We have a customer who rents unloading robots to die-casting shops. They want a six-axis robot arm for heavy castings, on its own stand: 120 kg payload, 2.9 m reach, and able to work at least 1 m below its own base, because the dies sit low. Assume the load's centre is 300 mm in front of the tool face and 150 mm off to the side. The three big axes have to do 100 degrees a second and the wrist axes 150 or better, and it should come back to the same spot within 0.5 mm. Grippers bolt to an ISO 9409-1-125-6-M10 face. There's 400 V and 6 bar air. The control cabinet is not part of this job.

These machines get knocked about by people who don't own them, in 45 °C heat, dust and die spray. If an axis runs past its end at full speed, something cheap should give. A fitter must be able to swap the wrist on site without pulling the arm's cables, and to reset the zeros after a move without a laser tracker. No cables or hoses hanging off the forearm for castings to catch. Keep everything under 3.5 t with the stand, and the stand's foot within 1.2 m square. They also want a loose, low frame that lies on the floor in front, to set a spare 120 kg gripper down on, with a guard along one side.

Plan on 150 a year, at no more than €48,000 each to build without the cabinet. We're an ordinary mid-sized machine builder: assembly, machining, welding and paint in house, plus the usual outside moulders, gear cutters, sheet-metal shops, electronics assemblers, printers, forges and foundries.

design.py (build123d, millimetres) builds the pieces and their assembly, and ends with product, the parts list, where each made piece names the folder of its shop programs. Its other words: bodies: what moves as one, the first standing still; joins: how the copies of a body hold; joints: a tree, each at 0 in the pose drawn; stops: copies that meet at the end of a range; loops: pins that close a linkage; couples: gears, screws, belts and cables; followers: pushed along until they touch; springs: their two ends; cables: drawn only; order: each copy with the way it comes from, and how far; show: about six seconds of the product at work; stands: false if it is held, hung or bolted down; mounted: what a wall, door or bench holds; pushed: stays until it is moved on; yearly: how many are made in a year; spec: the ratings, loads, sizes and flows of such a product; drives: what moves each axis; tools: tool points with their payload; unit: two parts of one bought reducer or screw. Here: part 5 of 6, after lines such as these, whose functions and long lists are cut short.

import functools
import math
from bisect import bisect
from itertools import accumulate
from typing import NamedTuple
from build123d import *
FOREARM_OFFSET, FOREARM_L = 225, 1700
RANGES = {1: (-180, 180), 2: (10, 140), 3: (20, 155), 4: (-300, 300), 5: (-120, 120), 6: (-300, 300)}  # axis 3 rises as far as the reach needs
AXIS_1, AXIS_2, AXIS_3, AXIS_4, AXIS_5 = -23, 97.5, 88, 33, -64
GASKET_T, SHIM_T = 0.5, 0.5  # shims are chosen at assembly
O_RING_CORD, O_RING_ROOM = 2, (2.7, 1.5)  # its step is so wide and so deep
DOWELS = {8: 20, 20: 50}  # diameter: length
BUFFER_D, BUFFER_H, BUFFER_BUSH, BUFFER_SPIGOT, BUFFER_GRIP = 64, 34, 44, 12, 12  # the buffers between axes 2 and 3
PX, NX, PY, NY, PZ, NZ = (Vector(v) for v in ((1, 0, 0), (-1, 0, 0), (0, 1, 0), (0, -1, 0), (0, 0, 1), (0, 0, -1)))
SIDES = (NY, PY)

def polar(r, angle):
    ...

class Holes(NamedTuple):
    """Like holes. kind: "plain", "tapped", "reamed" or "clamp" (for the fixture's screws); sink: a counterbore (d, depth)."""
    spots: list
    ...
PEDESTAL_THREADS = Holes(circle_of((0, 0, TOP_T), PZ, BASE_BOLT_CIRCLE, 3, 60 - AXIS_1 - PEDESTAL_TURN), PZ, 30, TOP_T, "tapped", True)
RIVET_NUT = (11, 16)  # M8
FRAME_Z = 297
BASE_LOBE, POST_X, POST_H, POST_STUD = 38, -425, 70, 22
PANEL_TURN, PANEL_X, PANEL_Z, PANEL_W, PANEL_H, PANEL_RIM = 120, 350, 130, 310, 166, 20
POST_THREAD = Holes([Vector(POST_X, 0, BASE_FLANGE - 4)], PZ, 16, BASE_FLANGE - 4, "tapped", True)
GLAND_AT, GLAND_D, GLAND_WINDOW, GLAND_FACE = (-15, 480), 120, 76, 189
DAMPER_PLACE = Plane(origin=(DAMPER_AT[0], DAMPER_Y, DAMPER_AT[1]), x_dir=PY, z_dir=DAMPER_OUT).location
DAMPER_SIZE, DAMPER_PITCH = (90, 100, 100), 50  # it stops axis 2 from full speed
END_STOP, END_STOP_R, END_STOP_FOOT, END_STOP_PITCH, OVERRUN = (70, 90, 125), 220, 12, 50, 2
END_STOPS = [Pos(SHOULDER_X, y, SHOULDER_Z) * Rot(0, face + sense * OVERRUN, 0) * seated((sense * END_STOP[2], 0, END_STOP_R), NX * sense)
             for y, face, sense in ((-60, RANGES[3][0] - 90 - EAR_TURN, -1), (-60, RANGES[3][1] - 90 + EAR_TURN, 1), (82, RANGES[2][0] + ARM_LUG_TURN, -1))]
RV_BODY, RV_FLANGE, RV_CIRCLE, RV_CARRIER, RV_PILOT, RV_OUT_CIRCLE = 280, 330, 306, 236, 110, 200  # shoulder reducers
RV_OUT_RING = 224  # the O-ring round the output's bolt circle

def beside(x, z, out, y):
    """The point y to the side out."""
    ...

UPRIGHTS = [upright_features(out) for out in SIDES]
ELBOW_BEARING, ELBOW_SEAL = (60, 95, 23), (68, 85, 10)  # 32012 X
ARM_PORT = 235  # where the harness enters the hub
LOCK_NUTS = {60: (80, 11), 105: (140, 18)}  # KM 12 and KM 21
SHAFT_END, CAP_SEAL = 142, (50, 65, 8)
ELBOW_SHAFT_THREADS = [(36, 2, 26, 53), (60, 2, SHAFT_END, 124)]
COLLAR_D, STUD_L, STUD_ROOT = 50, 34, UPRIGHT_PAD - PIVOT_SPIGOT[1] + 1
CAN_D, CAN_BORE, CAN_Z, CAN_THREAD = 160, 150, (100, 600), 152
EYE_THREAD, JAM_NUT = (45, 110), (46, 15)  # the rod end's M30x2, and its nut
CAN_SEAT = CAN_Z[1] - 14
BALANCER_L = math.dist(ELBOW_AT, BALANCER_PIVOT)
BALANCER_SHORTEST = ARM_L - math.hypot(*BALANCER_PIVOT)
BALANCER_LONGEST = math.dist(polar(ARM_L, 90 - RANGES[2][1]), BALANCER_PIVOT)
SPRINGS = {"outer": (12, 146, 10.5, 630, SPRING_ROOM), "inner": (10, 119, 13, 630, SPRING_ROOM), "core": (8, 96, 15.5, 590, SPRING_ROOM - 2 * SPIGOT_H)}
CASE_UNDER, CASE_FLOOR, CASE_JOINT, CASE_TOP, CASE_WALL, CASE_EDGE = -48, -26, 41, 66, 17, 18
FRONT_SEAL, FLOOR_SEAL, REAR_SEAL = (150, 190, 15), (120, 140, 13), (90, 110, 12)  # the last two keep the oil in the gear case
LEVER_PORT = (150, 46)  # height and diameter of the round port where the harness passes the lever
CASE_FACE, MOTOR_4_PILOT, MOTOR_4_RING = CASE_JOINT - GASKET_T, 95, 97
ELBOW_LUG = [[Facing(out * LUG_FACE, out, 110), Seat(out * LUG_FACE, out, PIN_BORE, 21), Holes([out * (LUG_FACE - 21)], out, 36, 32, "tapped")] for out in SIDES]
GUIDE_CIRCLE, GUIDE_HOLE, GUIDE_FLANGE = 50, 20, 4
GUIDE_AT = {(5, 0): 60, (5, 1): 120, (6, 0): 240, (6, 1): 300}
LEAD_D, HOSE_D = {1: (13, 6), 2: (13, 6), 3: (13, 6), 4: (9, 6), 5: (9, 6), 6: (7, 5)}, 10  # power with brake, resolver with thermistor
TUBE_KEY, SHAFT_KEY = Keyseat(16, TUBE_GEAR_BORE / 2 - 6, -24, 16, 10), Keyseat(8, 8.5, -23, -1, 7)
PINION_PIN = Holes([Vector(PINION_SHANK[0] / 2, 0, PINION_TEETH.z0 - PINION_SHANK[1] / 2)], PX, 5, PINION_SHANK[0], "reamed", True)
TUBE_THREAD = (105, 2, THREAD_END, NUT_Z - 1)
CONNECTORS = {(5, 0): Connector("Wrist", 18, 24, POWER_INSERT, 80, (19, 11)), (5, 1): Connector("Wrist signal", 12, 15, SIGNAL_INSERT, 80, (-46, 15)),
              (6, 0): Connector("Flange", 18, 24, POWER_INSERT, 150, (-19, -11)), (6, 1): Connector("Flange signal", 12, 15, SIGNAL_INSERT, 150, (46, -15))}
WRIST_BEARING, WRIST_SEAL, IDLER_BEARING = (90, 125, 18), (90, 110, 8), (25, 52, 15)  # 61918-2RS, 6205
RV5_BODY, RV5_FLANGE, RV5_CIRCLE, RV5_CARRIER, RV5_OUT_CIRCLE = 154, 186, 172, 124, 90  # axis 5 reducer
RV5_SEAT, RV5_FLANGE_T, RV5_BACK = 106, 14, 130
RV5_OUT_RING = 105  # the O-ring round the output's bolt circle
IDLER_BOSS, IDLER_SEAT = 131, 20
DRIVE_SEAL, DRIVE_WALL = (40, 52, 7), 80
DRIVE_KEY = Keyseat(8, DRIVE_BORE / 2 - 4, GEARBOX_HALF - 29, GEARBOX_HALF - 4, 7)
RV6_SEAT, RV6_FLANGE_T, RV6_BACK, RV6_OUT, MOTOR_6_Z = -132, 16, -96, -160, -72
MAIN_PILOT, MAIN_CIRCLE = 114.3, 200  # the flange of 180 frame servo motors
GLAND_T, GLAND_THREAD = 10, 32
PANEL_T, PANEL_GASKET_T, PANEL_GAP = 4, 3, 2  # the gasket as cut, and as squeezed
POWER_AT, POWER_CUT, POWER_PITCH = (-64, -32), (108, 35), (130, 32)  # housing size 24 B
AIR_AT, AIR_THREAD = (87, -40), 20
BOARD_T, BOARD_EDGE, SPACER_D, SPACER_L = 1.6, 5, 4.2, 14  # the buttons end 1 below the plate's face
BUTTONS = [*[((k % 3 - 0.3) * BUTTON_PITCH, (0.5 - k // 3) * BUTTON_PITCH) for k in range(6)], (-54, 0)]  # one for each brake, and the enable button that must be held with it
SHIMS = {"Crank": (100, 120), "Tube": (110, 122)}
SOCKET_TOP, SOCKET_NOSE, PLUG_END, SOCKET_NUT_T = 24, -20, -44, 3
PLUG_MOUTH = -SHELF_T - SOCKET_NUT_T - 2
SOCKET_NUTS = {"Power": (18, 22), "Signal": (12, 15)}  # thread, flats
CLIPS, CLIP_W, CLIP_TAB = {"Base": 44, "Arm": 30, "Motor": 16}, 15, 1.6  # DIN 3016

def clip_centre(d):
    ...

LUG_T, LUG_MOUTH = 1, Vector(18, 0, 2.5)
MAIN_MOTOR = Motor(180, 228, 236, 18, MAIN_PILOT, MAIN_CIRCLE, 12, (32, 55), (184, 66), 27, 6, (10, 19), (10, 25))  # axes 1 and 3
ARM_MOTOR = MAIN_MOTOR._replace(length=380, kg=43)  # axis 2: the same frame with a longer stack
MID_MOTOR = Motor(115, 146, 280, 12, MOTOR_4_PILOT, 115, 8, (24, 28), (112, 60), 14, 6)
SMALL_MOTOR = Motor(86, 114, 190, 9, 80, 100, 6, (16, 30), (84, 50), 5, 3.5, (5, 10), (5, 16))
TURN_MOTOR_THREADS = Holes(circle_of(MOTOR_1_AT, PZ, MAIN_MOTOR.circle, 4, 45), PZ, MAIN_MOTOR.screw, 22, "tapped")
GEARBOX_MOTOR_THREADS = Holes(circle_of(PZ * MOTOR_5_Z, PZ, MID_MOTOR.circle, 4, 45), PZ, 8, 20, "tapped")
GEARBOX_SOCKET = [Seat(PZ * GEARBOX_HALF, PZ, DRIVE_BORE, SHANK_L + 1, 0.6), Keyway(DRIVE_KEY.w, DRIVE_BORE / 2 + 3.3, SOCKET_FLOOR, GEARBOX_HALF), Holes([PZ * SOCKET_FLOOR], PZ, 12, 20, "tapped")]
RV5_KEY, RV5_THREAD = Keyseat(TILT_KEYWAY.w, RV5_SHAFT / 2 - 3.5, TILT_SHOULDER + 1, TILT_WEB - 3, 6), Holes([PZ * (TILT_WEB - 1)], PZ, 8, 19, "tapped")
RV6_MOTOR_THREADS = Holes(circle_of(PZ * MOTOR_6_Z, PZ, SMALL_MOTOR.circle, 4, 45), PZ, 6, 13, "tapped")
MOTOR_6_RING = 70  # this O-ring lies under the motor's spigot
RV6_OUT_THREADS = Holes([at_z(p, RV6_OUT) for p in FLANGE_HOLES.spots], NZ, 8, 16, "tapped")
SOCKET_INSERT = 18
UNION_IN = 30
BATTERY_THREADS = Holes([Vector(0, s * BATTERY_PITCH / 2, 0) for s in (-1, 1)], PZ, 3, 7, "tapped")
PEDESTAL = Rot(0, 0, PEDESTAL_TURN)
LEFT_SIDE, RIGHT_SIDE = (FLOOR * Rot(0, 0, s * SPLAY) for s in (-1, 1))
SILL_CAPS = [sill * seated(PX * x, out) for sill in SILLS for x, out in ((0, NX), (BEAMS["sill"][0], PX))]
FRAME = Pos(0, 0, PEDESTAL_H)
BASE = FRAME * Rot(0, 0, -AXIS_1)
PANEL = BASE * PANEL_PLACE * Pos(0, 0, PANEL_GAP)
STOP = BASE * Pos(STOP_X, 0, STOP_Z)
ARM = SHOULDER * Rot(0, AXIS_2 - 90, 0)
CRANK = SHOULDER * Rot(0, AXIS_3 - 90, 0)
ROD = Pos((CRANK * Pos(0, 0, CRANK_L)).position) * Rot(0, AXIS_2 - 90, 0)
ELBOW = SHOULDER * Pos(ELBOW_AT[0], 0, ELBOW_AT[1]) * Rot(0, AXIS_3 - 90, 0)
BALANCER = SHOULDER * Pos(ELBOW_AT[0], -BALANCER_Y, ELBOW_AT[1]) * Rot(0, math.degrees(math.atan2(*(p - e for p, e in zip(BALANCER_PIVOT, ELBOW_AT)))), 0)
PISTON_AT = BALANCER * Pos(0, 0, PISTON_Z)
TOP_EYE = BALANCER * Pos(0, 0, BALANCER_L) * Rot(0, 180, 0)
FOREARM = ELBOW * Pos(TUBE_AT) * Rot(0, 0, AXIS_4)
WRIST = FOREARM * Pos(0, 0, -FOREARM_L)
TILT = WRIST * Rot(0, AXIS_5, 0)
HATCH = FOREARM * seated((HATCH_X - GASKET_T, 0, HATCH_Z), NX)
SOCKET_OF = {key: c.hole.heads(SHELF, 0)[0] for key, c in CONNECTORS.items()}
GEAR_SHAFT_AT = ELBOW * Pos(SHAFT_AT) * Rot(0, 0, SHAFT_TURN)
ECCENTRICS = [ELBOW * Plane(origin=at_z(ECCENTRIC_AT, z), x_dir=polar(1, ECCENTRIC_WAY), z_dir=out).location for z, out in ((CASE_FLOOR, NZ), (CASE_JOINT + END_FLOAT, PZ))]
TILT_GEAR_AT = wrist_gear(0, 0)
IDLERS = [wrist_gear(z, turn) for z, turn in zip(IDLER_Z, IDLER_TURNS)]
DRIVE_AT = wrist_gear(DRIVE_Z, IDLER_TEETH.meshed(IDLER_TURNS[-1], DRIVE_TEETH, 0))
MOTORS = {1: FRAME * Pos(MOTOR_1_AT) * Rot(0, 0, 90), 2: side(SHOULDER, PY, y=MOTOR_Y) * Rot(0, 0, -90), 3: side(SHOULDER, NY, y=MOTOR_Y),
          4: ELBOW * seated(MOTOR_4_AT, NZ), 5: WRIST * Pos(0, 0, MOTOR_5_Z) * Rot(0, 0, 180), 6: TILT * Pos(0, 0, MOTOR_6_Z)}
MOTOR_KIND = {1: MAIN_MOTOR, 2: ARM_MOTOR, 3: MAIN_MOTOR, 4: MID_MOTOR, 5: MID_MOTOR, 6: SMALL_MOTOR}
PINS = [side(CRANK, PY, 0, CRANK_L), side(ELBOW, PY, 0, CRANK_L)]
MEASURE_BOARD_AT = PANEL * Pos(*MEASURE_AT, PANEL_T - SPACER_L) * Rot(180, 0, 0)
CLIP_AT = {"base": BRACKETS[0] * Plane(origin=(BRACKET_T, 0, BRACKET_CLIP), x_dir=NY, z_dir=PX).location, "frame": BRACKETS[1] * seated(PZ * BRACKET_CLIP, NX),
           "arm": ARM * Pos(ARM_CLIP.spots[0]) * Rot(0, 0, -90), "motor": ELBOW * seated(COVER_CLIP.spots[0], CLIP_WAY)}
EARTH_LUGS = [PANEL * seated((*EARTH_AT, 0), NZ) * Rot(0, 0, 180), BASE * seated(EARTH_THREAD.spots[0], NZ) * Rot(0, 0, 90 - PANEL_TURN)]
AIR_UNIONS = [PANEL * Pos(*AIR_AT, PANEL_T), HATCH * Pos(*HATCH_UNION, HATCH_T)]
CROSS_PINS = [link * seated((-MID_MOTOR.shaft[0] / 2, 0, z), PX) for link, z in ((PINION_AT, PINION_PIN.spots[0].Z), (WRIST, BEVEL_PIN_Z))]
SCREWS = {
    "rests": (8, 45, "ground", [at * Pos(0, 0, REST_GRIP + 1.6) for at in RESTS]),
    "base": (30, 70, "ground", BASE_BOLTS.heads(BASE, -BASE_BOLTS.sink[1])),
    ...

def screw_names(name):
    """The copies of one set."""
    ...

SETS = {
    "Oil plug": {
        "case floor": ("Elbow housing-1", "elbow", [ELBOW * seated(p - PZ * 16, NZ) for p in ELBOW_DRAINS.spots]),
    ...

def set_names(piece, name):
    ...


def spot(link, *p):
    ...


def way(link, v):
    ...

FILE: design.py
def lead(d, corners, finish="black rubber", reach=110):
    """A cable along corners (body, point), each rounded as far as its neighbours let it."""
    points = [p for _, p in corners]
    ways = [(b - a).normalized() for a, b in zip(points, points[1:])]
    gaps = [(b - a).length for a, b in zip(points, points[1:])]
    bends = [0, *(math.tan(math.radians(a.get_angle(b)) / 2) + 0.01 for a, b in zip(ways, ways[1:])), 0]
    through = [(corners[0][0], points[0], ways[0])]
    for k in range(1, len(points) - 1):
        t = min(reach, *(gaps[j] * bends[k] / (bends[j] + bends[j + 1]) for j in (k - 1, k)))
        through += [(corners[k][0], points[k] - ways[k - 1] * t, ways[k - 1]), (corners[k][0], points[k] + ways[k] * t, ways[k])]
    through.append((corners[-1][0], points[-1], ways[-1]))
    kept = [p for p, before in zip(through, [None, *through]) if not before or (p[1] - before[1]).length > 0.5]
    return {"d": d, "finish": finish, "through": [[body, list(p), list(v)] for body, p, v in kept]}


def on(body, link, *points):
    return [(body, spot(link, *p)) for p in points]


def into_plug(body, axis, k, run):
    at, out = MOTOR_KIND[axis].plug(k)
    return on(body, MOTORS[axis], at + out * run, at)


def abreast(corners, offset):
    """The corners of a lead that runs beside a bundle's centre line, offset at its start."""
    ways = [(b - a).normalized() for (_, a), (_, b) in zip(corners, corners[1:])]
    beside_it = []
    for (on_body, p), a, b in zip(corners, ways[:1] + ways, ways + ways[-1:]):
        mitre = offset - a * (offset.dot(a + b) / a.dot(a + b))
        beside_it.append((on_body, p + mitre))
        offset = mitre - b * mitre.dot(b)
    return beside_it


def through_clip(on_body, name, d, *along):
    return on(on_body, CLIP_AT[name], *[clip_centre(d) + PY * y for y in along])


RESOLVER_PLUGS = [((k - 2.5) * 19, -18) for k in range(6)]  # on the measurement board
MEASURE_LINK, MEASURE_BATTERY, BRAKE_PLUG = (-25, 24), (36, 24), (-28, 0)
EARTH_D, INSERT_BACK = 3.6, PANEL_T - SOCKET_INSERT
TERMINALS = {"brakes": (-44, -4), 1: (-28, -6), 2: (-13, -6), 3: (2, -6), 4: (16, -6), 5: (28, -6), 6: (39, -6), "plate": (-49, 12), "base": (49, 12)}
HOLLOW = {(1, 0): (-14, 0), (1, 1): (-4.5, 0), (2, 0): (-3, 14), (2, 1): (-13, 11), (3, 0): (-3, -14), (3, 1): (-13, -11), (4, 0): (9, 12.5), (4, 1): (15.5, 7.5),
          (5, 0): (9, -12.5), (5, 1): (15.5, -7.5), (6, 0): (16.5, 0), (6, 1): (10, 5), "air": (4, 0)}
BUNDLE = {"air": (0, 0), **{key: polar(10, 60 * k) for k, key in enumerate([(5, 0), (4, 1), (4, 0), (5, 1), (6, 0), (6, 1)])}}
SLACK_R, SLACK_Z = 58, (-700, -830)  # each wrist lead makes one turn in the extension, so that the hatch can be drawn out with its plugs
BASE_LOOP = [(0, 0, 210), (0, 0, 60), (-130, 0, 60), (-130, -170, 60), (40, -170, 70)]  # slack for axis 1, and to draw the connector plate out
SHOULDER_LOOP = [(55, 14, 600), (-30, 10, 650), (-130, 10, 690)]  # it swings between the end stops
ELBOW_LOOP = [(765, 0, -95), (765, 0, -20), (675, 0, -20), (675, 0, 58), (790, 0, 58)]


def terminal(name, *depths):
    return on("ground", PANEL * Pos(*POWER_AT), *[(*TERMINALS[name], z) for z in (INSERT_BACK, *depths)])

def up_the_base(key):
    """From the connector plate through its clip, round a loop under reducer 1, and up through its hollow."""
    if key == "air":
        start = on("ground", AIR_UNIONS[0], (0, 0, -UNION_IN), (0, 0, -UNION_IN - 24))
    elif key[1]:
        start = on("ground", MEASURE_BOARD_AT, *[(*RESOLVER_PLUGS[key[0] - 1], z) for z in (BOARD_T + 6, 45)])
    else:
        start = terminal(key[0], -42)
    down = on("frame", FRAME, PZ * (FRAME_Z + 10)) + on("ground", BASE * Rot(0, 0, PANEL_TURN), *BASE_LOOP) + through_clip("ground", "base", CLIPS["Base"], -80, 0, 28)
    return start + abreast(down, Vector(HOLLOW[key]))[::-1]


def up_the_arm(key):
    """Through the frame's clip and a loop into the lower arm's hub, through the arm's clip and a loop, and through the lever."""
    port, hub = Vector(polar(1, ARM_PORT)), 31
    line = (through_clip("frame", "frame", CLIPS["Arm"], 38, 0, -60) + on("frame", FRAME, *SHOULDER_LOOP)
            + on("lower arm", ARM, *[(port.X * r, y, port.Y * r) for r, y in ((240, 14), (150, hub), (30, hub))], (280, hub, -30)) + through_clip("lower arm", "arm", CLIPS["Arm"], -70, 0, 60)
            + on("lower arm", ARM, *ELBOW_LOOP) + on("elbow", ELBOW, *[(x, 0, LEVER_PORT[0]) for x in (-120, 0)]))
    return up_the_base(key) + on("frame", FRAME, (*HOLLOW[key], 365)) + abreast(line, Vector(BUNDLE[key]))


def down_the_tube(key):
    x, y = polar(GUIDE_CIRCLE / 2, GUIDE_AT[key]) if key in GUIDE_AT else (0, 0)
    route = up_the_arm(key)
    *_, (_, port) = route
    return (route + [("elbow", port + way(ELBOW, PX * 70))] + on("elbow", ELBOW, (FOREARM_OFFSET + x, y, 170), (FOREARM_OFFSET + x, y, CASE_TOP + 18))
            + on("forearm", ELBOW, (FOREARM_OFFSET + x, y, -400)))


def motor_lead(axis, k):
    key, s = (axis, k), 2 * k - 1
    if axis == 1:
        route = up_the_base(key) + on("frame", FRAME, (*HOLLOW[key], 440)) + into_plug("frame", 1, k, 75)
    elif axis in (2, 3):
        out, gland = (PY if axis == 2 else NY), GLAND_AT[0] + (4, -6.5)[k]
        hanging = [(250 + 6 * s, 505, 335 + 6 * s), (265 + 6 * s, 640, 410)] if axis == 3 else [(gland - 30, 690, 560)]
        route = up_the_base(key) + on("frame", FRAME, (*HOLLOW[key], 400), *[beside(px, pz, out, py) for px, pz, py in (
            (gland, GLAND_AT[1], 30), (gland, GLAND_AT[1], 226), (gland, GLAND_AT[1], 290), *hanging)]) + into_plug("frame", axis, k, 60 + 20 * k * (axis == 2))
    elif axis == 4:
        route = up_the_arm(key)
        clip = CLIP_AT["motor"] * Pos(clip_centre(CLIPS["Motor"]) + PX * (3.2, -4.6)[k])
        route += [*[("elbow", route[-1][1] + way(ELBOW, PX * x)) for x in (28, 78)], *on("elbow", clip, NY * 100, NY * 10, PY * 463), *into_plug("elbow", 4, k, 67)]
    else:
        route = down_the_tube(key) + on("forearm", SOCKET_OF[key], PZ * 80, PZ * SOCKET_TOP)
    return lead(LEAD_D[axis][k], route)


def wrist_lead(axis, k):
    """From its plug under the shelf to motor 5 or 6."""
    start, x = math.degrees(math.atan2(*CONNECTORS[axis, k].at[::-1])), 10 * k - 5
    slack = [(*polar(SLACK_R, start + 45 * n), SLACK_Z[0] + (SLACK_Z[1] - SLACK_Z[0]) * n / 8) for n in range(1, 9)]
    route = on("forearm", SOCKET_OF[axis, k], PZ * PLUG_END, PZ * (PLUG_END - 50)) + on("forearm", FOREARM, *slack)
    if axis == 5:
        route += into_plug("forearm", 5, k, 60)
    else:
        route += (on("forearm", WRIST, (x, -66, 780), (x, -66, 385), (x, -95, 325), (x, -95, 212), (x, -126, 160), (x, -126, -6))
                  + on("tilt", TILT, (x, -48.5, -8), (x, -48.5, 162), (SMALL_MOTOR.plug(k)[0].X, 0, 162), MOTOR_6_Z * PZ + SMALL_MOTOR.plug(k)[0]))
    return lead(LEAD_D[axis][k], route)


def inner_lead(d, a, b, finish="grey rubber"):
    return lead(d, a + b[::-1], finish)


def earth_lead(name, lug, run, *between):
    return inner_lead(EARTH_D, terminal(name, -40) + on("ground", PANEL, *between), on("ground", lug, LUG_MOUTH, LUG_MOUTH + PX * run), "green rubber")


def copies(name, *numbers):
    return [f"{name}-{n}" for n in numbers]


def motor_copies(axis):
    name, n = {1: ("Main", 1), 2: ("Arm", 1), 3: ("Main", 2), 4: ("Forearm", 1), 5: ("Forearm", 2), 6: ("Flange", 1)}[axis]
    return {part: f"{name} motor {part}-{n}" for part in ("stator", "rotor", "brake", "resolver")}


def motor_fixed(axis):
    return [copy for part, copy in motor_copies(axis).items() if part != "rotor"]


def rings(name, n=1):
    return [f"{name} inner-{n}", f"{name} outer-{n}"]


def put(what, link=None, out=PZ, travel=100):
    return {"put": [what] if isinstance(what, str) else what, "from": list(way(link or Pos(), out)), "travel": travel}


def screw_in(name):
    _, length, _, places = SCREWS[name]
    return put(screw_names(name), places[0], PZ, length + 5)


def screw_in_aside(name):
    """Screws between two flanges: each comes in from the side, then along its hole."""
    _, length, _, places = SCREWS[name]
    middle = sum((at.position for at in places), Vector()) / len(places)
    return [{"put": [copy], "path": [list(way(at, PZ * (length + 5))), list((at.position - middle).normalized() * 120)]} for copy, at in zip(screw_names(name), places)]


def fit_motor(axis):
    """The motor takes its gear and its O-ring on the bench."""
    steps = [{"put": list(motor_copies(axis).values())}, put(INPUT_GEARS[axis], MOTORS[axis], NZ),
             put(f"Pinion pin-{axis - 3}", CROSS_PINS[axis - 4], PZ, 40) if axis in (4, 5) else screw_in(f"input gear {axis}")]
    if axis in MOTOR_RINGS:
        steps.append(put(MOTOR_RINGS[axis], MOTORS[axis], NZ, 180))
    return [{"group": f"motor {axis}", "steps": steps}, put(f"@motor {axis}", MOTORS[axis], PZ, 170), screw_in(f"motor {axis}")]


def fit_eccentric(n):
    """The bush takes its bearing's outer ring, with the rollers, on the bench."""
    steps = [{"put": [f"Eccentric bush-{n}"]}, put(f"Shaft bearing outer-{n}", ECCENTRICS[n - 1], NZ)]
    return [{"group": f"bush {n}", "steps": steps}, put(f"@bush {n}", ECCENTRICS[n - 1], NZ), screw_in(f"eccentric {n}")]


def fit_set(piece, name, travel=30):
    return put(set_names(piece, name), SETS[piece][name][2][0], PZ, travel)


def fit_clip(copy, name, travel=60):
    return [put(copy, CLIP_AT[name], PZ, travel), {**screw_in(f"{name} clip"), "travel": travel}]


def hinge(name, on_body, moves, link, axis, limits=None, **more):
    return {"name": name, "type": "hinge", "on": on_body, "moves": moves, "at": list(link.position), "axis": list(way(link, axis)), **({"range": limits} if limits else {}), **more}


def travel_of(axis, posed):
    return [end - posed for end in RANGES[axis]]


def made(folder, material, finish, **more):
    return {"folder": folder, "material": material, "finish": finish, **more}


def unit(name, finish, kg, material="steel", **more):
    return {"bought": name, "finish": finish, "material": material, "grams": round(kg * 1000), **more}


def thread(male, d, pitch, z0, z1):
    return {"male": male, "d": d, "pitch": pitch, "from": [0, 0, z0], "to": [0, 0, z1]}


def tapped(*sets):
    return [t for holes in sets if isinstance(holes, Holes) and holes.kind == "tapped" for t in holes.threads()]


def motor_pieces(name, m, title):
    shares = {"stator": (0.62, "black paint"), "rotor": (0.22, "steel"), "brake": (0.14, "zinc steel"), "resolver": (0.02, "copper")}
    pieces = {f"{name} motor {part}": unit(title, finish, m.kg * share) for part, (share, finish) in shares.items()}
    if m.centre:
        pieces[f"{name} motor rotor"]["threads"] = m.tap.threads()
    return pieces


def bearing_pieces(name, title, kg):
    return {f"{name} inner": unit(title, "steel", 0.35 * kg), f"{name} outer": unit(title, "steel", 0.65 * kg)}


ORANGE, GREY, PALE = "#f2600c paint", "#9aa0ab paint", "#c6cad3 paint"
IRON, MILD, STRONG, ALLOY, GEAR_STEEL = "ductile iron", "mild steel S235", "structural steel S355", "alloy steel 42CrMo4", "case-hardening steel 16MnCr5"
TURN_REDUCER = "hollow cycloidal reducer with motor adaptor, 180:1, 4900 Nm rated, 12250 Nm peak, grease filled"
SHOULDER_REDUCER = "cycloidal reducer with main bearing and oil seal, 180:1, 4900 Nm rated, 12250 Nm peak, grease filled"
FLANGE_REDUCER = "cycloidal reducer with main bearing and motor adaptor, 81:1, 412 Nm rated, 1029 Nm peak"
TILT_REDUCER = "cycloidal reducer with main bearing, oil seal and keyed input shaft, 41:1, 900 Nm rated, 2250 Nm peak"
ANGLE_GEARBOX = "spiral bevel gearbox with hollow shaft and plug-in pinion, 1:1, 40 Nm rated, 80 Nm peak, sealed"
SLEWING_RING = "crossed-roller slewing bearing 430 x 570 x 57, preloaded, with lip seal"
ROD_END = "maintenance-free rod end SA 30 C, M30x2"
MAIN_RATIO, TILT_RATIO, FLANGE_RATIO = 180, 41, 81

PIECES = {
    "Foot plate": made("foot_plate", MILD, GREY), "Column": made("column", MILD, GREY), "Top plate": made("top_plate", STRONG, GREY, threads=tapped(PEDESTAL_THREADS)),
    "Gusset": made("gusset", MILD, GREY), "Top gusset": made("top_gusset", MILD, GREY),
    "Sill": made("sill", MILD, GREY), "Sill cap": made("sill_cap", MILD, GREY), "Leg": made("leg", MILD, GREY),
    "Yoke beam": made("yoke_beam", MILD, PALE), "Left beam": made("left_beam", MILD, PALE), "Right beam": made("right_beam", MILD, PALE),
    "Tie beam": made("tie_beam", MILD, PALE), "End beam": made("end_beam", MILD, PALE), "Inner brace": made("inner_brace", MILD, PALE),
    "Outer brace": made("outer_brace", MILD, PALE), "Guard": made("guard", MILD, PALE), "Guard end": made("guard_end", MILD, PALE),
    "Guard pad": made("guard_pad", "rubber NBR", "black rubber"), "Rest": made("rest", "acetal (POM)", "#1f4aa8 plastic"),
    "Base": made("base", IRON, ORANGE, threads=tapped(POST_THREAD)), "Calibration post": made("calibration_post", "steel C45", ORANGE, threads=[thread(True, 16, 2, 0, -POST_STUD)]),
    "Stop pin": made("stop_pin", ALLOY, ORANGE), "Connector plate": made("connector_plate", MILD, "zinc steel"),
    "Brake board": made("brake_board", "FR4", "green"), "Measurement board": made("measurement_board", "FR4", "green"),
    "Frame": made("frame", IRON, ORANGE, threads=tapped(UPRIGHTS[0]["pivot"])), "Gland plate": made("gland_plate", "aluminium 6061-T6", "aluminium"),
    "Motor flange": made("motor_flange", IRON, ORANGE), "Lower arm": made("lower_arm", IRON, ORANGE), "Crank": made("crank", IRON, ORANGE),
    "Counterweight": made("counterweight", "cast iron", ORANGE), "Parallel rod": made("parallel_rod", IRON, ORANGE),
    "Rod pin": made("rod_pin", ALLOY, ORANGE), "Pin cap": made("pin_cap", ALLOY, ORANGE),
    **{f"{name} shaft": made(f"{name.lower()}_shaft", ALLOY, "steel", threads=[thread(True, *t) for t in ELBOW_SHAFT_THREADS]) for name in ("Elbow", "Balancer")},
    **{f"{name} cap": made(f"{name.lower()}_cap", "aluminium 6061-T6", "black paint") for name in ("Elbow", "Seal")},
    "Frame eye pin": made("frame_eye_pin", ALLOY, "steel", threads=[thread(True, 24, 3, STUD_ROOT - STUD_L, STUD_ROOT)]),
    "Eye washer": made("eye_washer", "steel C45", ORANGE),
    "Can end": made("can_end", "cast steel", ORANGE), "Can tube": made("can_tube", STRONG, ORANGE, threads=[thread(False, CAN_THREAD, 2, CAN_Z[1], CAN_SEAT)]),
    "Can cap": made("can_cap", STRONG, ORANGE, threads=[thread(True, CAN_THREAD, 2, CAN_SEAT, CAN_Z[1])]),
    "Piston": made("piston", "steel C45", "steel"), "Guide ring": made("guide_ring", "acetal (POM)", "white plastic"), "Piston rod": made("piston_rod", "steel C45", "chrome"),
    **{f"{name.title()} spring": made(f"{name}_spring", "spring steel", "blackened steel") for name in SPRINGS}, "Spring guide": made("spring_guide", "acetal (POM)", "white plastic"),
    "Elbow housing": made("elbow_housing", IRON, ORANGE, threads=tapped(*ELBOW_LUG[0], *ELBOW_LUG[1])), "Gear case cover": made("gear_case_cover", "aluminium 6061-T6", ORANGE),
    "Eccentric bush": made("eccentric_bush", "steel C45", "steel"),
    "Cable hood": made("cable_hood", "ABS", "black plastic"), "Cable guide": made("cable_guide", "PA12", "black plastic"), "Guide holder": made("guide_holder", "PA12", "black plastic"),
    **{name: made(name.lower().replace(" ", "_"), GEAR_STEEL, "steel") for name in ("Motor pinion", "Intermediate shaft", "Intermediate wheel", "Tube gear", "Drive pinion", "Idler", "Tilt gear")},
    "Forearm tube": made("forearm_tube", IRON, ORANGE, threads=[thread(True, *TUBE_THREAD)]), "Forearm hatch": made("forearm_hatch", MILD, ORANGE), "Forearm extension": made("forearm_extension", IRON, ORANGE),
    "Wrist housing": made("wrist_housing", IRON, ORANGE), "Wrist gear cover": made("wrist_gear_cover", MILD, ORANGE), "Wrist cable cover": made("wrist_cable_cover", "aluminium A356", ORANGE),
    "Idler pin": made("idler_pin", ALLOY, "steel"), "Trunnion": made("trunnion", ALLOY, "steel"), "Tilt housing": made("tilt_housing", IRON, ORANGE),
    "Motor cover": made("motor_cover", "aluminium A356", ORANGE), "Tool flange": made("tool_flange", ALLOY, ORANGE),
    "Cable bracket": made("cable_bracket", "aluminium 6061-T6", "aluminium"), "Socket shelf": made("socket_shelf", "aluminium 6061-T6", "aluminium"),
    **{f"{name} gasket": made(f"{name.lower().replace(' ', '_')}_gasket", "card", "card") for name in ("Gear case", "Wrist", "Hatch", "Cable cover", "Motor cover")},  # oil-proof gasket paper
    "Panel gasket": made("panel_gasket", "foam", "black rubber"),  # closed-cell
    "Cable seal": made("cable_seal", "rubber NBR", "black rubber"), "Button guard": made("button_guard", "PA12", "black plastic"),
    **motor_pieces("Main", MAIN_MOTOR, "AC servo motor 400 V 4.4 kW, 28 Nm at standstill, 80 Nm peak, 3000 rpm, with oil seal, 24 V brake, resolver and thermistor"),
    **motor_pieces("Arm", ARM_MOTOR, "AC servo motor 400 V 6.5 kW, 42 Nm at standstill, 105 Nm peak, 3000 rpm, with oil seal, 24 V brake, resolver and thermistor"),
    **motor_pieces("Forearm", MID_MOTOR, "AC servo motor 400 V 2.5 kW, 12 Nm at standstill, 30 Nm peak, 3000 rpm, with oil seal, 24 V brake, resolver, thermistor and a bored shaft end"),
    **motor_pieces("Flange", SMALL_MOTOR, "AC servo motor 400 V 1.2 kW, 4.8 Nm at standstill, 14 Nm peak, 3000 rpm, with oil seal, 24 V brake, resolver and thermistor"),
    "Turn reducer case": unit(TURN_REDUCER, "steel", 30), "Turn reducer carrier": unit(TURN_REDUCER, "steel", 78, threads=tapped(TURN_MOTOR_THREADS)),
    "Turn reducer input": unit(TURN_REDUCER, "steel", 0.9),
    "Shoulder reducer case": unit(SHOULDER_REDUCER, ORANGE, 18), "Shoulder reducer carrier": unit(SHOULDER_REDUCER, "steel", 39), "Shoulder reducer input": unit(SHOULDER_REDUCER, "steel", 0.9),
    "Flange reducer case": unit(FLANGE_REDUCER, "steel", 3.4, threads=tapped(RV6_MOTOR_THREADS)), "Flange reducer carrier": unit(FLANGE_REDUCER, "steel", 3.6, threads=tapped(RV6_OUT_THREADS)),
    "Flange reducer input": unit(FLANGE_REDUCER, "steel", 0.1),
    "Tilt reducer case": unit(TILT_REDUCER, "steel", 2.9), "Tilt reducer carrier": unit(TILT_REDUCER, "steel", 5.3), "Tilt reducer input": unit(TILT_REDUCER, "steel", 0.6, threads=tapped(RV5_THREAD)),
    "Angle gearbox case": unit(ANGLE_GEARBOX, "dark grey paint", 4.5, threads=tapped(GEARBOX_MOTOR_THREADS)), "Angle gearbox output": unit(ANGLE_GEARBOX, "steel", 1.6, threads=tapped(*GEARBOX_SOCKET)),
    "Angle gearbox input": unit(ANGLE_GEARBOX, "steel", 0.35),
    "Slewing outer ring": unit(SLEWING_RING, ORANGE, 21), "Slewing inner ring": unit(SLEWING_RING, ORANGE, 21),
    **bearing_pieces("Crank bearing", "ball bearing 6020-2RS, 100 x 150 x 24", 1.3), **bearing_pieces("Elbow bearing", "taper roller bearing 32012 X, 60 x 95 x 23", 0.6),
    **bearing_pieces("Rod bearing", "maintenance-free spherical plain bearing GE 40 UK-2RS", 0.32), **bearing_pieces("Front bearing", "ball bearing 61926-2RS, 130 x 180 x 24", 1.6),
    **bearing_pieces("Rear bearing", "ball bearing 61922, 110 x 150 x 20", 0.9), **bearing_pieces("Wrist bearing", "ball bearing 61918-2RS, 90 x 125 x 18", 0.6),
    **bearing_pieces("Idler bearing", "ball bearing 6205 C3, 25 x 52 x 15", 0.13), **bearing_pieces("Shaft bearing", "cylindrical roller bearing NJ 204, 20 x 47 x 14", 0.11),
    **{f"{name} shim": unit(f"shim ring, {bore} x {d} x {SHIM_T}", "steel", 0.012) for name, (bore, d) in SHIMS.items()},
    "Rod end": unit(ROD_END, ORANGE, 0.8, threads=[thread(True, 30, 2, *EYE_THREAD[::-1])]), "Rod end ball": unit(ROD_END, "steel", 0.08),
    "Jam nut": unit("thin nut ISO 8675 M30x2", ORANGE, 0.11, threads=[thread(False, 30, 2, 0, JAM_NUT[1])]),
    "Compression limiter": unit("headed compression limiter for M6, 9 x 4", "zinc steel", 0.001),
    "Rod bush": unit("wrapped bronze bush 45 x 50 x 25", "bronze", 0.08, "bronze"),
    "Rod wiper": unit("press-in rod wiper 45 x 55 x 7/10 NBR", "black rubber", 0.02, "rubber NBR"),
    **{f"{name} seal": unit("radial shaft seal {} x {} x {} NBR".format(*size), "black rubber", size[1] / 1500, "rubber NBR")
       for name, size in (("Elbow", ELBOW_SEAL), ("Cap", CAP_SEAL), ("Front", FRONT_SEAL), ("Floor", FLOOR_SEAL), ("Rear", REAR_SEAL), ("Wrist", WRIST_SEAL), ("Pinion", DRIVE_SEAL))},
    **{name: {"bought": f"ORING {d}x{O_RING_CORD}"} for name, d in (("O-ring", RV_BODY - 2), ("Tilt O-ring", RV5_BODY - 2), ("Main motor O-ring", round(MAIN_PILOT)), ("Forearm motor O-ring", MOTOR_4_RING),
                                                                    ("Flange motor O-ring", MOTOR_6_RING), ("Carrier O-ring", RV_OUT_RING), ("Tilt carrier O-ring", RV5_OUT_RING))},
    "Sealing washer": unit("copper sealing ring DIN 7603 A 12 x 18", "copper", 0.002, "copper"), "Tilt washer": unit("extra large washer ISO 7094 M8", "zinc steel", 0.013),
    "Grease nipple": unit("grease nipple DIN 71412 A M6x1", "zinc steel", 0.003, threads=[thread(True, 6, 1, 0, -5)]),
    "Drain plug": unit("magnetic drain plug M18x1.5", "zinc steel", 0.07, threads=[thread(True, 18, 1.5, 0, -16)]),
    "Drain ring": unit("copper sealing ring DIN 7603 A 18 x 24", "copper", 0.003, "copper"),
    "Tower cap": unit("blanking grommet for a 40 mm hole", "grey rubber", 0.008, "rubber NBR"), "Button boot": unit("push-button sealing boot for a 10 mm hole", "black rubber", 0.001, "silicone"),
    "Elbow tab washer": unit("tab washer MB 12", "steel", 0.025), "Tube tab washer": unit("tab washer MB 21", "steel", 0.08),
    "Elbow nut": unit("lock nut KM 12, M60x2", "steel", 0.16, threads=[thread(False, 60, 2, 0, LOCK_NUTS[60][1])]),
    "Tube nut": unit("lock nut KM 21, M105x2", "steel", 0.8, threads=[thread(False, 105, 2, 0, LOCK_NUTS[105][1])]),
    **{f"{name} key": unit(f"parallel key DIN 6885 A {k.w} x {k.h} x {k.z1 - k.z0}", "steel", k.w * k.h * (k.z1 - k.z0) * 7.5e-6)
       for name, k in (("Tube", TUBE_KEY), ("Wheel", SHAFT_KEY), ("Pinion", DRIVE_KEY))},
    "Damper": unit("polyurethane buffer 90 x 100 x 100 with steel foot, 90 Shore A", "black rubber", 1.8, "TPU"),
    "End stop": unit("polyurethane buffer {} x {} x {} between bonded steel plates, 90 Shore A".format(*END_STOP), "#c4520e plastic", 1.6, "TPU"),
    "Buffer": unit(f"polyurethane stop buffer {BUFFER_D} x {BUFFER_H} on a steel bush", "black rubber", 0.3, "TPU"),
    "Cable gland": unit("cable gland M32x1.5 with two-hole insert", "black plastic", 0.04, "PA6", threads=[thread(True, GLAND_THREAD, 1.5, 0, -GLAND_T)]),
    "Power socket": unit("heavy-duty modular socket size 24 B, 500 V: 9 poles of 40 A, 16 of 16 A, 12 of 10 A and earth, keyed, IP65", "grey paint", 0.35, "aluminium"),
    "Signal socket": unit("round socket, 12 poles, 60 V 5 A, keyed", "zinc steel", 0.06, "zinc"),
    **{f"{c.name} {part}": unit(f"round {kind} {part} M{c.thread}x1, {c.insert}, keyed at {c.code} degrees, IP67", "zinc steel", c.thread / 450, "zinc", threads=[thread(male, c.thread, 1, z, SOCKET_NOSE)])
       for c in CONNECTORS.values() for part, kind, male, z in (("socket", "panel", True, 0), ("plug", "cable", False, PLUG_MOUTH))},
    **{f"{name} socket nut": unit(f"lock nut M{d}x1, {flats} across flats", "brass", (d - 6) / 3000, "brass", threads=[thread(False, d, 1, 0, SOCKET_NUT_T)]) for name, (d, flats) in SOCKET_NUTS.items()},
    "Battery": unit("NiCd battery pack 7.2 V 0.7 Ah with resettable fuse and leads", "black plastic", 0.13, "ABS", threads=tapped(BATTERY_THREADS)),
    "Air union": unit("push-in bulkhead union M20x1 for 10 mm air hose", "brass", 0.06, "brass", threads=[thread(True, AIR_THREAD, 1, 0, -UNION_IN)]),
    "Union nut": unit("lock nut M20x1, 24 across flats", "brass", 0.01, "brass", threads=[thread(False, AIR_THREAD, 1, 0, 6)]),
    **{f"{name} clip": unit(f"rubber-lined P-clip DIN 3016, {d} x {CLIP_W}", "zinc steel", d / 1500) for name, d in CLIPS.items()},
    "Earth lug": unit("ring terminal M6, 2.5 mm2", "zinc steel", 0.002, "copper"), "Nut M6": {"bought": "ISO4032 M6"},
    "Rivet nut": unit("blind rivet nut M8 with a thin head", "zinc steel", 0.006, threads=[thread(False, 8, 1.25, 0, -RIVET_NUT[1])]), "Rest washer": {"bought": "ISO7089 M8"},
    "Pinion pin": {"bought": f"ISO2338 {PINION_PIN.d}x{MID_MOTOR.shaft[0]}"}, "Standoff": {"bought": f"STANDOFF M3x{SPACER_L}"}, "Stop washer": {"bought": "ISO7089 M20"},
    **{name: {"bought": f"ISO2338 {d}x{length}"} for name, (d, length) in zip(("Dowel", "Large dowel"), DOWELS.items())},
    "Stop pivot": unit("pull dowel ISO 8735, 20 m6 x 120", "steel", 0.28),
    "Oil plug": {"bought": "ISO4026 M10x10"},
    **{f"Screw M{d}x{length}": {"bought": f"ISO4762 M{d}x{length}"} for d, length, _, _ in SCREWS.values() if d < 30},
    "Screw M30x70": unit("socket cap screw M30x2 x 70, class 12.9", "blackened steel", 0.69, threads=[thread(True, 30, 2, 0, -70)]),
}

INPUT_GEARS = {1: "Turn reducer input-1", 2: "Shoulder reducer input-1", 3: "Shoulder reducer input-2", 4: "Motor pinion-1", 5: "Angle gearbox input-1", 6: "Flange reducer input-1"}
SHELF_SOCKETS, SHELF_PLUGS = ([f"{c.name} {part}-1" for c in CONNECTORS.values()] for part in ("socket", "plug"))
SHELF_NUTS = [c for name in SOCKET_NUTS for c in copies(f"{name} socket nut", 1, 2)]
MOTOR_RINGS = {1: "Main motor O-ring-3", 2: "Main motor O-ring-1", 3: "Main motor O-ring-2", 4: "Forearm motor O-ring-1", 5: "Forearm motor O-ring-2"}
BODIES = {
    "ground": [],
    "stop pin": ["Stop pin-1"],
    "frame": ["Frame-1", "Slewing inner ring-1", "Turn reducer carrier-1", "Damper-1", *copies("End stop", 1, 2, 3), "Frame eye pin-1", "Rod end ball-1", "Eye washer-2", "Cable bracket-2", "Arm clip-1",
              *motor_fixed(1), *motor_fixed(2), *motor_fixed(3), "Main motor O-ring-3",
              *[c for name in ("Gland plate", "Cable gland", "Shoulder reducer case", "Motor flange", "O-ring", "Main motor O-ring") for c in copies(name, 1, 2)]],
    "lower arm": ["Lower arm-1", "Shoulder reducer carrier-1", "Carrier O-ring-1", "Crank bearing inner-1", "Crank shim-1", "Arm clip-2", "Seal cap-1", "Cap seal-1", "Elbow cap-1",
                  *[c for name in ("Elbow bearing outer", "Elbow seal", "Grease nipple") for c in copies(name, 1, 2)]],
    "crank": ["Crank-1", "Counterweight-1", "Shoulder reducer carrier-2", "Carrier O-ring-2", "Crank bearing outer-1", "Rod pin-1", "Pin cap-1", "Rod bearing inner-1"],
    "rod": ["Parallel rod-1", *copies("Rod bearing outer", 1, 2)],
    "elbow": ["Elbow housing-1", "Gear case cover-1", "Cable hood-1", "Cable guide-1", "Guide holder-1", "Rod pin-2", "Pin cap-2", "Rod bearing inner-2", "Balancer shaft-1", "Elbow shaft-1",
              "Rod bearing inner-3", "Eye washer-1", "Front bearing outer-1", "Rear bearing outer-1", "Front seal-1", "Floor seal-1", "Rear seal-1", *motor_fixed(4), "Drain plug-1", "Drain ring-1",
              "Gear case gasket-1", "Forearm motor O-ring-1", "Motor clip-1", *copies("Compression limiter", 1, 2, 3, 4), *copies("Buffer", 1, 2), "Cable seal-1",
              *[c for name in ("Elbow bearing inner", "Elbow tab washer", "Elbow nut", "Eccentric bush", "Shaft bearing outer") for c in copies(name, 1, 2)]],
    "can": ["Can tube-1", "Can end-1", "Can cap-1", "Rod bush-1", "Rod wiper-1", "Rod bearing outer-3", "Outer spring-1", "Inner spring-1", "Core spring-1"],
    "piston": ["Piston rod-1", "Piston-1", "Guide ring-1", "Spring guide-1", "Rod end-1", "Jam nut-1"],
    "intermediate": ["Intermediate shaft-1", "Intermediate wheel-1", "Wheel key-1", *copies("Shaft bearing inner", 1, 2)],
    "forearm": ["Forearm tube-1", "Tube gear-1", "Tube key-1", "Tube tab washer-1", "Tube nut-1", "Tube shim-1", "Front bearing inner-1", "Rear bearing inner-1", "Forearm hatch-1", "Air union-2",
                "Union nut-2", "Socket shelf-1", *SHELF_SOCKETS, *SHELF_NUTS, *SHELF_PLUGS, "Hatch gasket-1", "Cable cover gasket-1",
                "Forearm extension-1", "Wrist housing-1", "Angle gearbox case-1", "Pinion seal-1", "Wrist gear cover-1", "Wrist cable cover-1", *motor_fixed(5), "Forearm motor O-ring-2", "Wrist gasket-1",
                "Tilt reducer case-1", "Tilt O-ring-1", "Wrist bearing outer-1", "Wrist seal-1", *copies("Idler pin", 1, 2, 3), *copies("Idler bearing inner", 1, 2, 3)],
    "drive pinion": ["Drive pinion-1", "Pinion key-1", "Sealing washer-1", "Angle gearbox output-1"],
    **{f"idler {n}": [f"Idler-{n}", f"Idler bearing outer-{n}"] for n in (1, 2, 3)},
    "tilt gear": ["Tilt gear-1", "Tilt washer-1", "Tilt reducer input-1"],
    "tilt": ["Tilt housing-1", "Tilt reducer carrier-1", "Trunnion-1", "Motor cover-1", "Motor cover gasket-1", "Flange reducer case-1", *motor_fixed(6), "Wrist bearing inner-1",
             "Tilt carrier O-ring-1", "Flange motor O-ring-1"],
    "flange": ["Tool flange-1", "Flange reducer carrier-1"],
    **{f"rotor {axis}": [motor_copies(axis)["rotor"], gear] + [f"Pinion pin-{axis - 3}"] * (axis in (4, 5)) for axis, gear in INPUT_GEARS.items()},
}
for screw_set, (_, _, screw_body, _) in SCREWS.items():
    BODIES[screw_body] += screw_names(screw_set)
SEATED = {piece: [] for piece in SETS}
for set_piece, sets in SETS.items():
    for set_name, (set_seat, set_body, _) in sets.items():
        BODIES[set_body] += set_names(set_piece, set_name)
        SEATED[set_piece] += [(copy, set_seat) for copy in set_names(set_piece, set_name)]

WELDS = [("Column-1", "Foot plate-1"), ("Column-1", "Top plate-1"), *[(f"{name}-{n}", other) for n in (1, 2, 3, 4) for name, plate in (("Gusset", "Foot plate-1"), ("Top gusset", "Top plate-1"))
                                                                     for other in (plate, "Column-1")],
         *[pair for n, top in enumerate(("Left beam-1", "End beam-1"), 1) for k in (2 * n - 1, 2 * n)
           for pair in ((f"Sill cap-{k}", f"Sill-{n}"), (f"Leg-{k}", f"Sill-{n}"), (f"Leg-{k}", top))],
         *[pair for n, (side, tie) in enumerate((("Left beam-1", "Tie beam-1"), ("Right beam-1", "End beam-1")), 1)
           for pair in ((side, tie), ("Yoke beam-1", side), ("Yoke beam-2", tie), *[(f"{brace}-{n}", other) for brace in ("Inner brace", "Outer brace") for other in (side, tie)])],
         ("Left beam-1", "Right beam-1"), ("Tie beam-1", "End beam-1"), ("Guard-1", "Right beam-1"), ("Guard end-1", "Right beam-1"), ("Guard end-1", "Guard-1"),
         ("Can end-1", "Can tube-1")]  # MAG fillet and butt welds
PRESSED = [("Stop pivot-1", "Base-1"), ("Tower cap-1", "Base-1"), *[(c, "Connector plate-1") for c in copies("Standoff", *range(1, 9)) + copies("Button boot", *range(1, len(BUTTONS) + 1))],
           *SEATED["Dowel"], *SEATED["Large dowel"], ("Crank bearing inner-1", "Lower arm-1"),
           *[(f"{name}-{n}", seat) for n in (1, 2) for name, seat in (
               ("Rod bearing outer", "Parallel rod-1"), ("Elbow bearing outer", "Lower arm-1"), ("Elbow seal", "Lower arm-1"), ("Shaft bearing inner", "Intermediate shaft-1"))],
           *[pair for n, fork in ((1, "Crank-1"), (2, "Elbow housing-1")) for pair in ((f"Rod pin-{n}", fork), (f"Pin cap-{n}", fork), (f"Rod bearing inner-{n}", f"Rod pin-{n}"))],
           ("Elbow bearing inner-1", "Balancer shaft-1"), ("Elbow bearing inner-2", "Elbow shaft-1"), ("Cap seal-1", "Seal cap-1"), ("Rod bearing outer-3", "Can end-1"),
           ("Wrist bearing inner-1", "Trunnion-1"), ("Wrist seal-1", "Wrist housing-1"), ("Pinion seal-1", "Wrist housing-1"),
           *[(f"Shaft bearing outer-{n}", f"Eccentric bush-{n}") for n in (1, 2)],
           *[(c, "Forearm tube-1") for c in ("Front bearing inner-1", "Rear bearing inner-1", "Tube gear-1")],
           *[(f"Idler bearing outer-{n}", f"Idler-{n}") for n in (1, 2, 3)], ("Rod bush-1", "Can cap-1"), ("Rod wiper-1", "Can cap-1"), *[(c, "Cable hood-1") for c in copies("Compression limiter", 1, 2, 3, 4)],
           ("Front seal-1", "Elbow housing-1"), ("Floor seal-1", "Elbow housing-1"), ("Rear seal-1", "Gear case cover-1"),
           ("Intermediate wheel-1", "Intermediate shaft-1"), *[(f"Pinion pin-{axis - 3}", INPUT_GEARS[axis]) for axis in (4, 5)]]

STAND_STEPS = [
    {"put": ["Foot plate-1"]}, put("Column-1"), *[put(f"Gusset-{k + 1}", PEDESTAL * Rot(0, 0, 45 + 90 * k), PX, 300) for k in range(4)],
    put("Top plate-1"), *[put(f"Top gusset-{k + 1}", PEDESTAL * Rot(0, 0, 45 + 90 * k), PX, 200) for k in range(4)], fit_set("Large dowel", "base"),
    put(copies("Sill", 1, 2)), *[put(f"Sill cap-{n}", at, PZ, 40) for n, at in enumerate(SILL_CAPS, 1)], put(copies("Leg", 1, 2, 3, 4)),
    put(["Left beam-1", "End beam-1"], travel=200), put(["Right beam-1", "Tie beam-1"], travel=200),
    put([copy for name in ("Yoke beam", "Inner brace", "Outer brace") for copy in copies(name, 1, 2)], travel=200), put("Guard-1"),
    put("Guard end-1", RIGHT_SIDE, PY, 250), put("Guard pad-1"), *[put(copies(name, 1, 2, 3)) for name in ("Rivet nut", "Rest", "Rest washer")], {**screw_in("rests"), "travel": 110}]
TURNTABLE_STEPS = [
    {"put": ["Base-1"]}, put("Earth lug-2", EARTH_LUGS[1], PZ, 220), {**screw_in("earth lug"), "travel": 220},
    fit_set("Oil plug", "deck"), fit_set("Oil plug", "base port"), put("Tower cap-1", BASE, NY, 30),
    put("Stop pin-1", travel=200), put(copies("Stop washer", 1, 2), travel=80), put("Stop pivot-1", BASE, PX, 130), put(["Slewing outer ring-1", "Slewing inner ring-1"]), screw_in("slewing outer"),
    put(["Turn reducer case-1", "Turn reducer carrier-1"], travel=220), screw_in("reducer 1 case"),
    put("Frame-1"), put(screw_names("slewing inner"), None, NZ, 320), screw_in("reducer 1 carrier"),
    put("Cable bracket-2"), screw_in("frame bracket"), *fit_clip("Arm clip-1", "frame")]
PANEL_STEPS = [
    {"put": ["Connector plate-1"]}, put(copies("Standoff", *range(1, 9)), PANEL), put(["Power socket-1", "Signal socket-1", "Air union-1", *copies("Button boot", *range(1, len(BUTTONS) + 1))], PANEL),
    put("Button guard-1", PANEL), screw_in("button guard"), screw_in("power socket"), screw_in("signal socket"), put("Union nut-1", PANEL, NZ), screw_in("earth stud"), screw_in("base bracket"),
    put(["Earth lug-1", "Cable bracket-1"], PANEL, NZ), put(copies("Nut M6", 1, 2, 3), PANEL, NZ), *fit_clip("Base clip-1", "base"),
    put(["Brake board-1", "Measurement board-1"], PANEL, NZ), screw_in("boards"), put("Battery-1", PANEL, NZ), screw_in("battery")]
SHOULDER_STEPS = [
    {"put": ["Lower arm-1"]}, *fit_clip("Arm clip-2", "arm", 240), put("Crank shim-1", None, NY), put(rings("Crank bearing"), None, NY),
    put("Crank-1", None, NY), fit_set("Large dowel", "counterweight"), put("Carrier O-ring-1", None, PY), put("Carrier O-ring-2", None, NY)]
TILT_STEPS = [
    # The bare reducer is held by its carrier, screwed under a bridge plate by its M8 threads; the case hangs free, so pressing the dowel doesn't load the main bearing
    {"group": "flange drive", "steps": [{"put": ["Flange reducer carrier-1", "Flange reducer case-1"]}, fit_set("Dowel", "tool flange"), put("Flange motor O-ring-1", TILT), *fit_motor(6)]},
    {"put": ["Tilt housing-1"]}, put("@flange drive", TILT, NZ, 320), screw_in("reducer 6"),
    put("Tool flange-1", TILT, NZ), screw_in("tool flange"),
    put("Motor cover gasket-1", TILT), put("Motor cover-1", TILT), screw_in("motor cover"), put("Tilt carrier O-ring-1", TILT, PY)]
WRIST_STEPS = [
    {"put": ["Wrist housing-1"]}, fit_set("Oil plug", "wrist floor", 60), fit_set("Oil plug", "wrist arm"),
    *[fit_set("Oil plug", f"wrist port {n}") for n in (1, 2, 3)], fit_set("Dowel", "wrist", 50),
    put("Wrist seal-1", WRIST, NY), put("Pinion seal-1", WRIST, PY), {"group": "tilting housing", "steps": TILT_STEPS}, put("@tilting housing", TILT, NX, 320),
    {"group": "tilt reducer", "steps": [{"put": [f"Tilt reducer {part}-1" for part in ("case", "carrier", "input")]}, put("Tilt O-ring-1", WRIST, NY)]},
    put("@tilt reducer", WRIST, PY), screw_in("reducer 5 case"), screw_in("reducer 5 carrier"),
    {"group": "trunnion", "steps": [{"put": ["Trunnion-1"]}, put(rings("Wrist bearing"), WRIST, PY)]}, put("@trunnion", WRIST, NY), screw_in("trunnion"),
    put("Tilt gear-1", WRIST, PY), put("Tilt washer-1", WRIST, PY), screw_in("tilt gear"),
    put(["Angle gearbox case-1", "Angle gearbox output-1"], WRIST, PZ, 170), screw_in("angle gearbox"), *fit_motor(5),
    {"group": "pinion", "steps": [{"put": ["Drive pinion-1"]}, put("Pinion key-1", DRIVE_AT, PX, 30)]}, put("@pinion", WRIST, PY, 170), put("Sealing washer-1", WRIST, PY), screw_in("drive pinion"),
    *[step for n in (1, 2, 3) for step in ({"group": f"idler wheel {n}", "steps": [{"put": [f"Idler-{n}"]}, put(rings("Idler bearing", n), WRIST, NY)]}, put(f"@idler wheel {n}", WRIST, PY))],
    put(copies("Idler pin", 1, 2, 3), WRIST, PY), screw_in("idlers"), put("Wrist gasket-1", WRIST, PY), put("Wrist gear cover-1", WRIST, PY), screw_in("wrist gear cover"),
    put("Cable cover gasket-1", WRIST, NY), put("Wrist cable cover-1", WRIST, NY), screw_in("wrist cable cover")]
HATCH_STEPS = [
    {"put": ["Forearm hatch-1"]}, put("Air union-2", HATCH), put("Union nut-2", HATCH, NZ), put("Socket shelf-1", HATCH, NZ), screw_in("shelf"),
    put(SHELF_SOCKETS, FOREARM, PZ, 40), put(SHELF_NUTS, FOREARM, NZ, 40), put(SHELF_PLUGS, FOREARM, NZ, 40)]
UPPER_ARM_STEPS = [
    {"put": ["Elbow housing-1"]}, fit_set("Dowel", "gear case"), fit_set("Oil plug", "case floor"), put("Drain ring-1", ELBOW, NZ, 30), put("Drain plug-1", ELBOW, NZ, 30),
    put(copies("Buffer", 1, 2), ELBOW, PY, 30), screw_in("buffers"), put("Floor seal-1", ELBOW, PZ, 130),
    # Bearing and seal go into the open nose, each against its shoulder; the tube follows, chilled so that it slides into the bearing, and its cone opens the seal's lip
    put(rings("Front bearing"), ELBOW, NZ), put("Front seal-1", ELBOW, NZ),
    {"group": "tube", "steps": [{"put": ["Forearm tube-1"]}, fit_set("Dowel", "extension")]}, put("@tube", ELBOW, NZ, 570),
    put("Tube shim-1", ELBOW, PZ, 150), put(rings("Rear bearing"), ELBOW, PZ, 150), {"put": ["Tube key-1"], "path": [list(way(FOREARM, PX * 20)), list(way(FOREARM, PZ * 120))]},
    # NJ bearings are separable: each inner ring is pressed on at the bench, rib to the shoulder, with the shaft's other end on the anvil; in the case it slides, oiled, into its rollers
    {"group": "intermediate gear", "steps": [{"put": ["Intermediate shaft-1"]}, put("Wheel key-1", GEAR_SHAFT_AT, PX, 30), put("Intermediate wheel-1", ELBOW, NZ),
                                             put("Shaft bearing inner-1", ELBOW, NZ), put("Shaft bearing inner-2", ELBOW, PZ)]},
    *fit_eccentric(1), put("@intermediate gear", ELBOW, PZ, 130), put("Tube gear-1", ELBOW, PZ, 130), put("Tube tab washer-1", ELBOW), put("Tube nut-1", ELBOW),
    *fit_motor(4), put("Gear case gasket-1", ELBOW), {"group": "cover", "steps": [{"put": ["Gear case cover-1"]}, *fit_eccentric(2)]}, put("@cover", ELBOW),
    screw_in("gear case"), put("Rear seal-1", ELBOW), fit_set("Oil plug", "case filler"),
    *fit_clip("Motor clip-1", "motor"),
    put("Cable seal-1", ELBOW), put("Cable guide-1", ELBOW), put("Guide holder-1", ELBOW), screw_in("holder"),
    {"group": "hood", "steps": [{"put": ["Cable hood-1"]}, put(copies("Compression limiter", 1, 2, 3, 4), ELBOW, PZ, 250)]}, put("@hood", ELBOW), put(screw_names("hood"), ELBOW, PZ, 250),
    put("Forearm extension-1", ELBOW, NZ), *screw_in_aside("extension"), {"group": "wrist", "steps": WRIST_STEPS}, put("@wrist", ELBOW, NZ, 320), *screw_in_aside("wrist"),
    put("Hatch gasket-1", HATCH), {"group": "hatch", "steps": HATCH_STEPS}, put("@hatch", HATCH, PZ, 160), screw_in("hatch")]
# A press holds the springs while the cap is screwed in, and a puller holds the eyes apart while the balancer goes on its pins
BALANCER_STEPS = [
    {"put": ["Can tube-1"]}, put("Can end-1", BALANCER, NZ), put(rings("Rod bearing", 3), BALANCER, NY),
    {"group": "eye", "steps": [{"put": ["Rod end-1", "Rod end ball-1"]}, put("Jam nut-1", TOP_EYE)]},
    {"group": "plunger", "steps": [{"put": ["Piston-1"]}, put("Guide ring-1", BALANCER, NZ), put("Piston rod-1", BALANCER), screw_in("piston"),
                                   put("Spring guide-1", BALANCER, PZ, 500), {**screw_in("spring guide"), "travel": 70}]}, put("@plunger", BALANCER, PZ, 450),
    put(["Outer spring-1", "Inner spring-1", "Core spring-1"], BALANCER, PZ, 520),
    {"group": "cap", "steps": [{"put": ["Can cap-1"]}, put("Rod bush-1", BALANCER), put("Rod wiper-1", BALANCER)]}, put("@cap", BALANCER, PZ, 140), put("@eye", BALANCER)]
ORDER = [
    *STAND_STEPS, {"group": "turntable", "steps": TURNTABLE_STEPS}, put("@turntable"), *screw_in_aside("base"), put("Calibration post-1"),
    put("Panel gasket-1", PANEL), {"group": "connector unit", "steps": PANEL_STEPS}, put("@connector unit", PANEL, PZ, 200), screw_in("connector plate"),
    *fit_motor(1), put("Damper-1", DAMPER_PLACE), {**screw_in("damper"), "travel": DAMPER_SIZE[2] + 30},
    *[step for n, at in enumerate(END_STOPS, 1) for step in (put(f"End stop-{n}", at), {**screw_in(f"end stop {n}"), "travel": END_STOP[2] + 30})],
    *[step for n, out in enumerate(SIDES, 1) for step in (put(f"Gland plate-{n}", None, out), screw_in(f"gland plate {n}"), put(f"Cable gland-{n}", None, out))],
    {"group": "shoulder", "steps": SHOULDER_STEPS}, put("@shoulder", None, PZ, 500),
    *[step for n, out in ((1, PY), (2, NY)) for step in (
        put([f"Shoulder reducer {part}-{n}" for part in ("case", "carrier")], None, out, 160), screw_in(f"reducer {n + 1} carrier"),
        put(f"O-ring-{n}", None, out), put(f"Motor flange-{n}", None, out), screw_in(f"reducer {n + 1} case"), fit_set("Oil plug", f"reducer {n + 1}"), *fit_motor(n + 1))],
    {"group": "rod", "steps": [{"put": ["Parallel rod-1"]}, put(rings("Rod bearing", 1) + rings("Rod bearing", 2), None, NY)]}, put("@rod", None, PX, 150),
    {"group": "upper arm", "steps": UPPER_ARM_STEPS}, put("@upper arm", None, PX, 200),
    *[step for n, out, shaft, cap in ((1, NY, "Balancer shaft-1", "Seal cap-1"), (2, PY, "Elbow shaft-1", "Elbow cap-1")) for step in (
        put(f"Elbow seal-{n}", None, out), put(shaft, None, out, 140), put(rings("Elbow bearing", n), None, out, 150), put(f"Elbow tab washer-{n}", None, out, 150),
        put(f"Elbow nut-{n}", None, out, 150), put(cap, None, out, 150), screw_in(f"elbow cap {n}"), put(f"Grease nipple-{n}", None, out, 30))], put("Cap seal-1", None, NY),
    put(copies("Rod pin", 1, 2), None, NY, 150), put(copies("Pin cap", 1, 2), None, PY), screw_in("crank pin"), screw_in("elbow pin"),
    {"group": "weight", "steps": [{"put": ["Counterweight-1"]}, fit_set("Oil plug", "weight", 80)]}, put("@weight", CRANK, PX), screw_in("counterweight"), put("Frame eye pin-1", None, NY),
    {"group": "balancer", "steps": BALANCER_STEPS}, put("@balancer", None, NY), put(copies("Eye washer", 1, 2), None, NY), screw_in("elbow eye"), screw_in("frame eye")]

product = {
    "name": "Six-axis shelf robot, 120 kg, 2.9 m, on its pedestal",
    "yearly": 150,
    "pieces": PIECES,
    "bodies": BODIES,
    "joins": [*[[a, b, "weld"] for a, b in WELDS], *[[a, b, "press"] for a, b in PRESSED], ["Guard pad-1", "Guard-1", "glue"], ["Guide ring-1", "Piston-1", "snap"],
              ["Rivet nut-1", "Left beam-1", "crimp"], ["Rivet nut-2", "End beam-1", "crimp"], ["Rivet nut-3", "Tie beam-1", "crimp"],
              *[[INPUT_GEARS[axis], motor_copies(axis)["rotor"], "glue"] for axis in (4, 5)],  # retaining compound
              ["Frame eye pin-1", "Frame-1", "glue"],  # high-strength thread locker on thread and spigot, tightened to 400 Nm
              *[[f"{name} shaft-1", "Elbow housing-1", "glue"] for name in ("Balancer", "Elbow")],  # the same, tightened to 500 Nm
              *[[plug, seat, "glue"] for plug, seat in SEATED["Oil plug"]]],  # thread sealant
    # Buffers keep axes 2 and 3 within 65 of each other. The controller keeps the wrist off column and guard, and ends the turns of axes 4 to 6
    "joints": [
        hinge("axis 1", "ground", "frame", FRAME, PZ, travel_of(1, AXIS_1)),
        hinge("axis 2", "frame", "lower arm", ARM, PY, travel_of(2, AXIS_2), after={"axis 3": 75 - AXIS_3}),
        hinge("axis 3", "frame", "crank", CRANK, PY, travel_of(3, AXIS_3)),
        hinge("elbow", "lower arm", "elbow", ELBOW, PY),
        hinge("rod pivot", "crank", "rod", ROD, PY),
        hinge("axis 4", "elbow", "forearm", FOREARM, PZ, travel_of(4, AXIS_4)),
        hinge("axis 5", "forearm", "tilt", WRIST, PY, travel_of(5, AXIS_5)),
        hinge("axis 6", "tilt", "flange", TILT * Pos(0, 0, RV6_OUT), NZ, travel_of(6, 0)),
        hinge("balancer pivot", "frame", "piston", TOP_EYE, PY),
        {"name": "balancer stroke", "type": "slide", "on": "piston", "moves": "can", "at": list(PISTON_AT.position), "axis": list(way(BALANCER, NZ)),
         "range": [math.floor(BALANCER_SHORTEST - BALANCER_L), math.ceil(BALANCER_LONGEST - BALANCER_L)]},
        hinge("stop pin", "ground", "stop pin", STOP, PX, [-28, 28]),
        *[hinge(f"rotor {axis}", on_body, f"rotor {axis}", MOTORS[axis], PZ) for axis, on_body in enumerate(("frame", "frame", "frame", "elbow", "forearm", "tilt"), 1)],
        hinge("intermediate", "elbow", "intermediate", GEAR_SHAFT_AT, PZ),
        *[hinge(f"idler {n}", "forearm", f"idler {n}", at * Pos(0, 0, IDLER_BOSS), PZ) for n, at in enumerate(IDLERS, 1)],
        hinge("tilt gear", "forearm", "tilt gear", TILT_GEAR_AT * Pos(0, 0, RV5_SEAT), PZ),
        hinge("drive pinion", "forearm", "drive pinion", DRIVE_AT, PZ)],
    "stops": [{"joint": "axis 2", "at": travel_of(2, AXIS_2)[0] - OVERRUN, "between": ["Lower arm-1", "End stop-3"]},
              *[{"joint": "axis 3", "at": end + s * OVERRUN, "between": ["Crank-1", f"End stop-{n}"]} for n, s, end in zip((1, 2), (-1, 1), travel_of(3, AXIS_3))]],
    "loops": [{"between": ["rod", "elbow"], "at": list(PINS[1].position), "axis": [0, 1, 0]},
              {"between": ["can", "elbow"], "at": list(BALANCER.position), "axis": [0, 1, 0]}],
    "followers": [{"joint": "stop pin", "between": ["Stop pin-1", "Frame-1"], "pushed": True}],
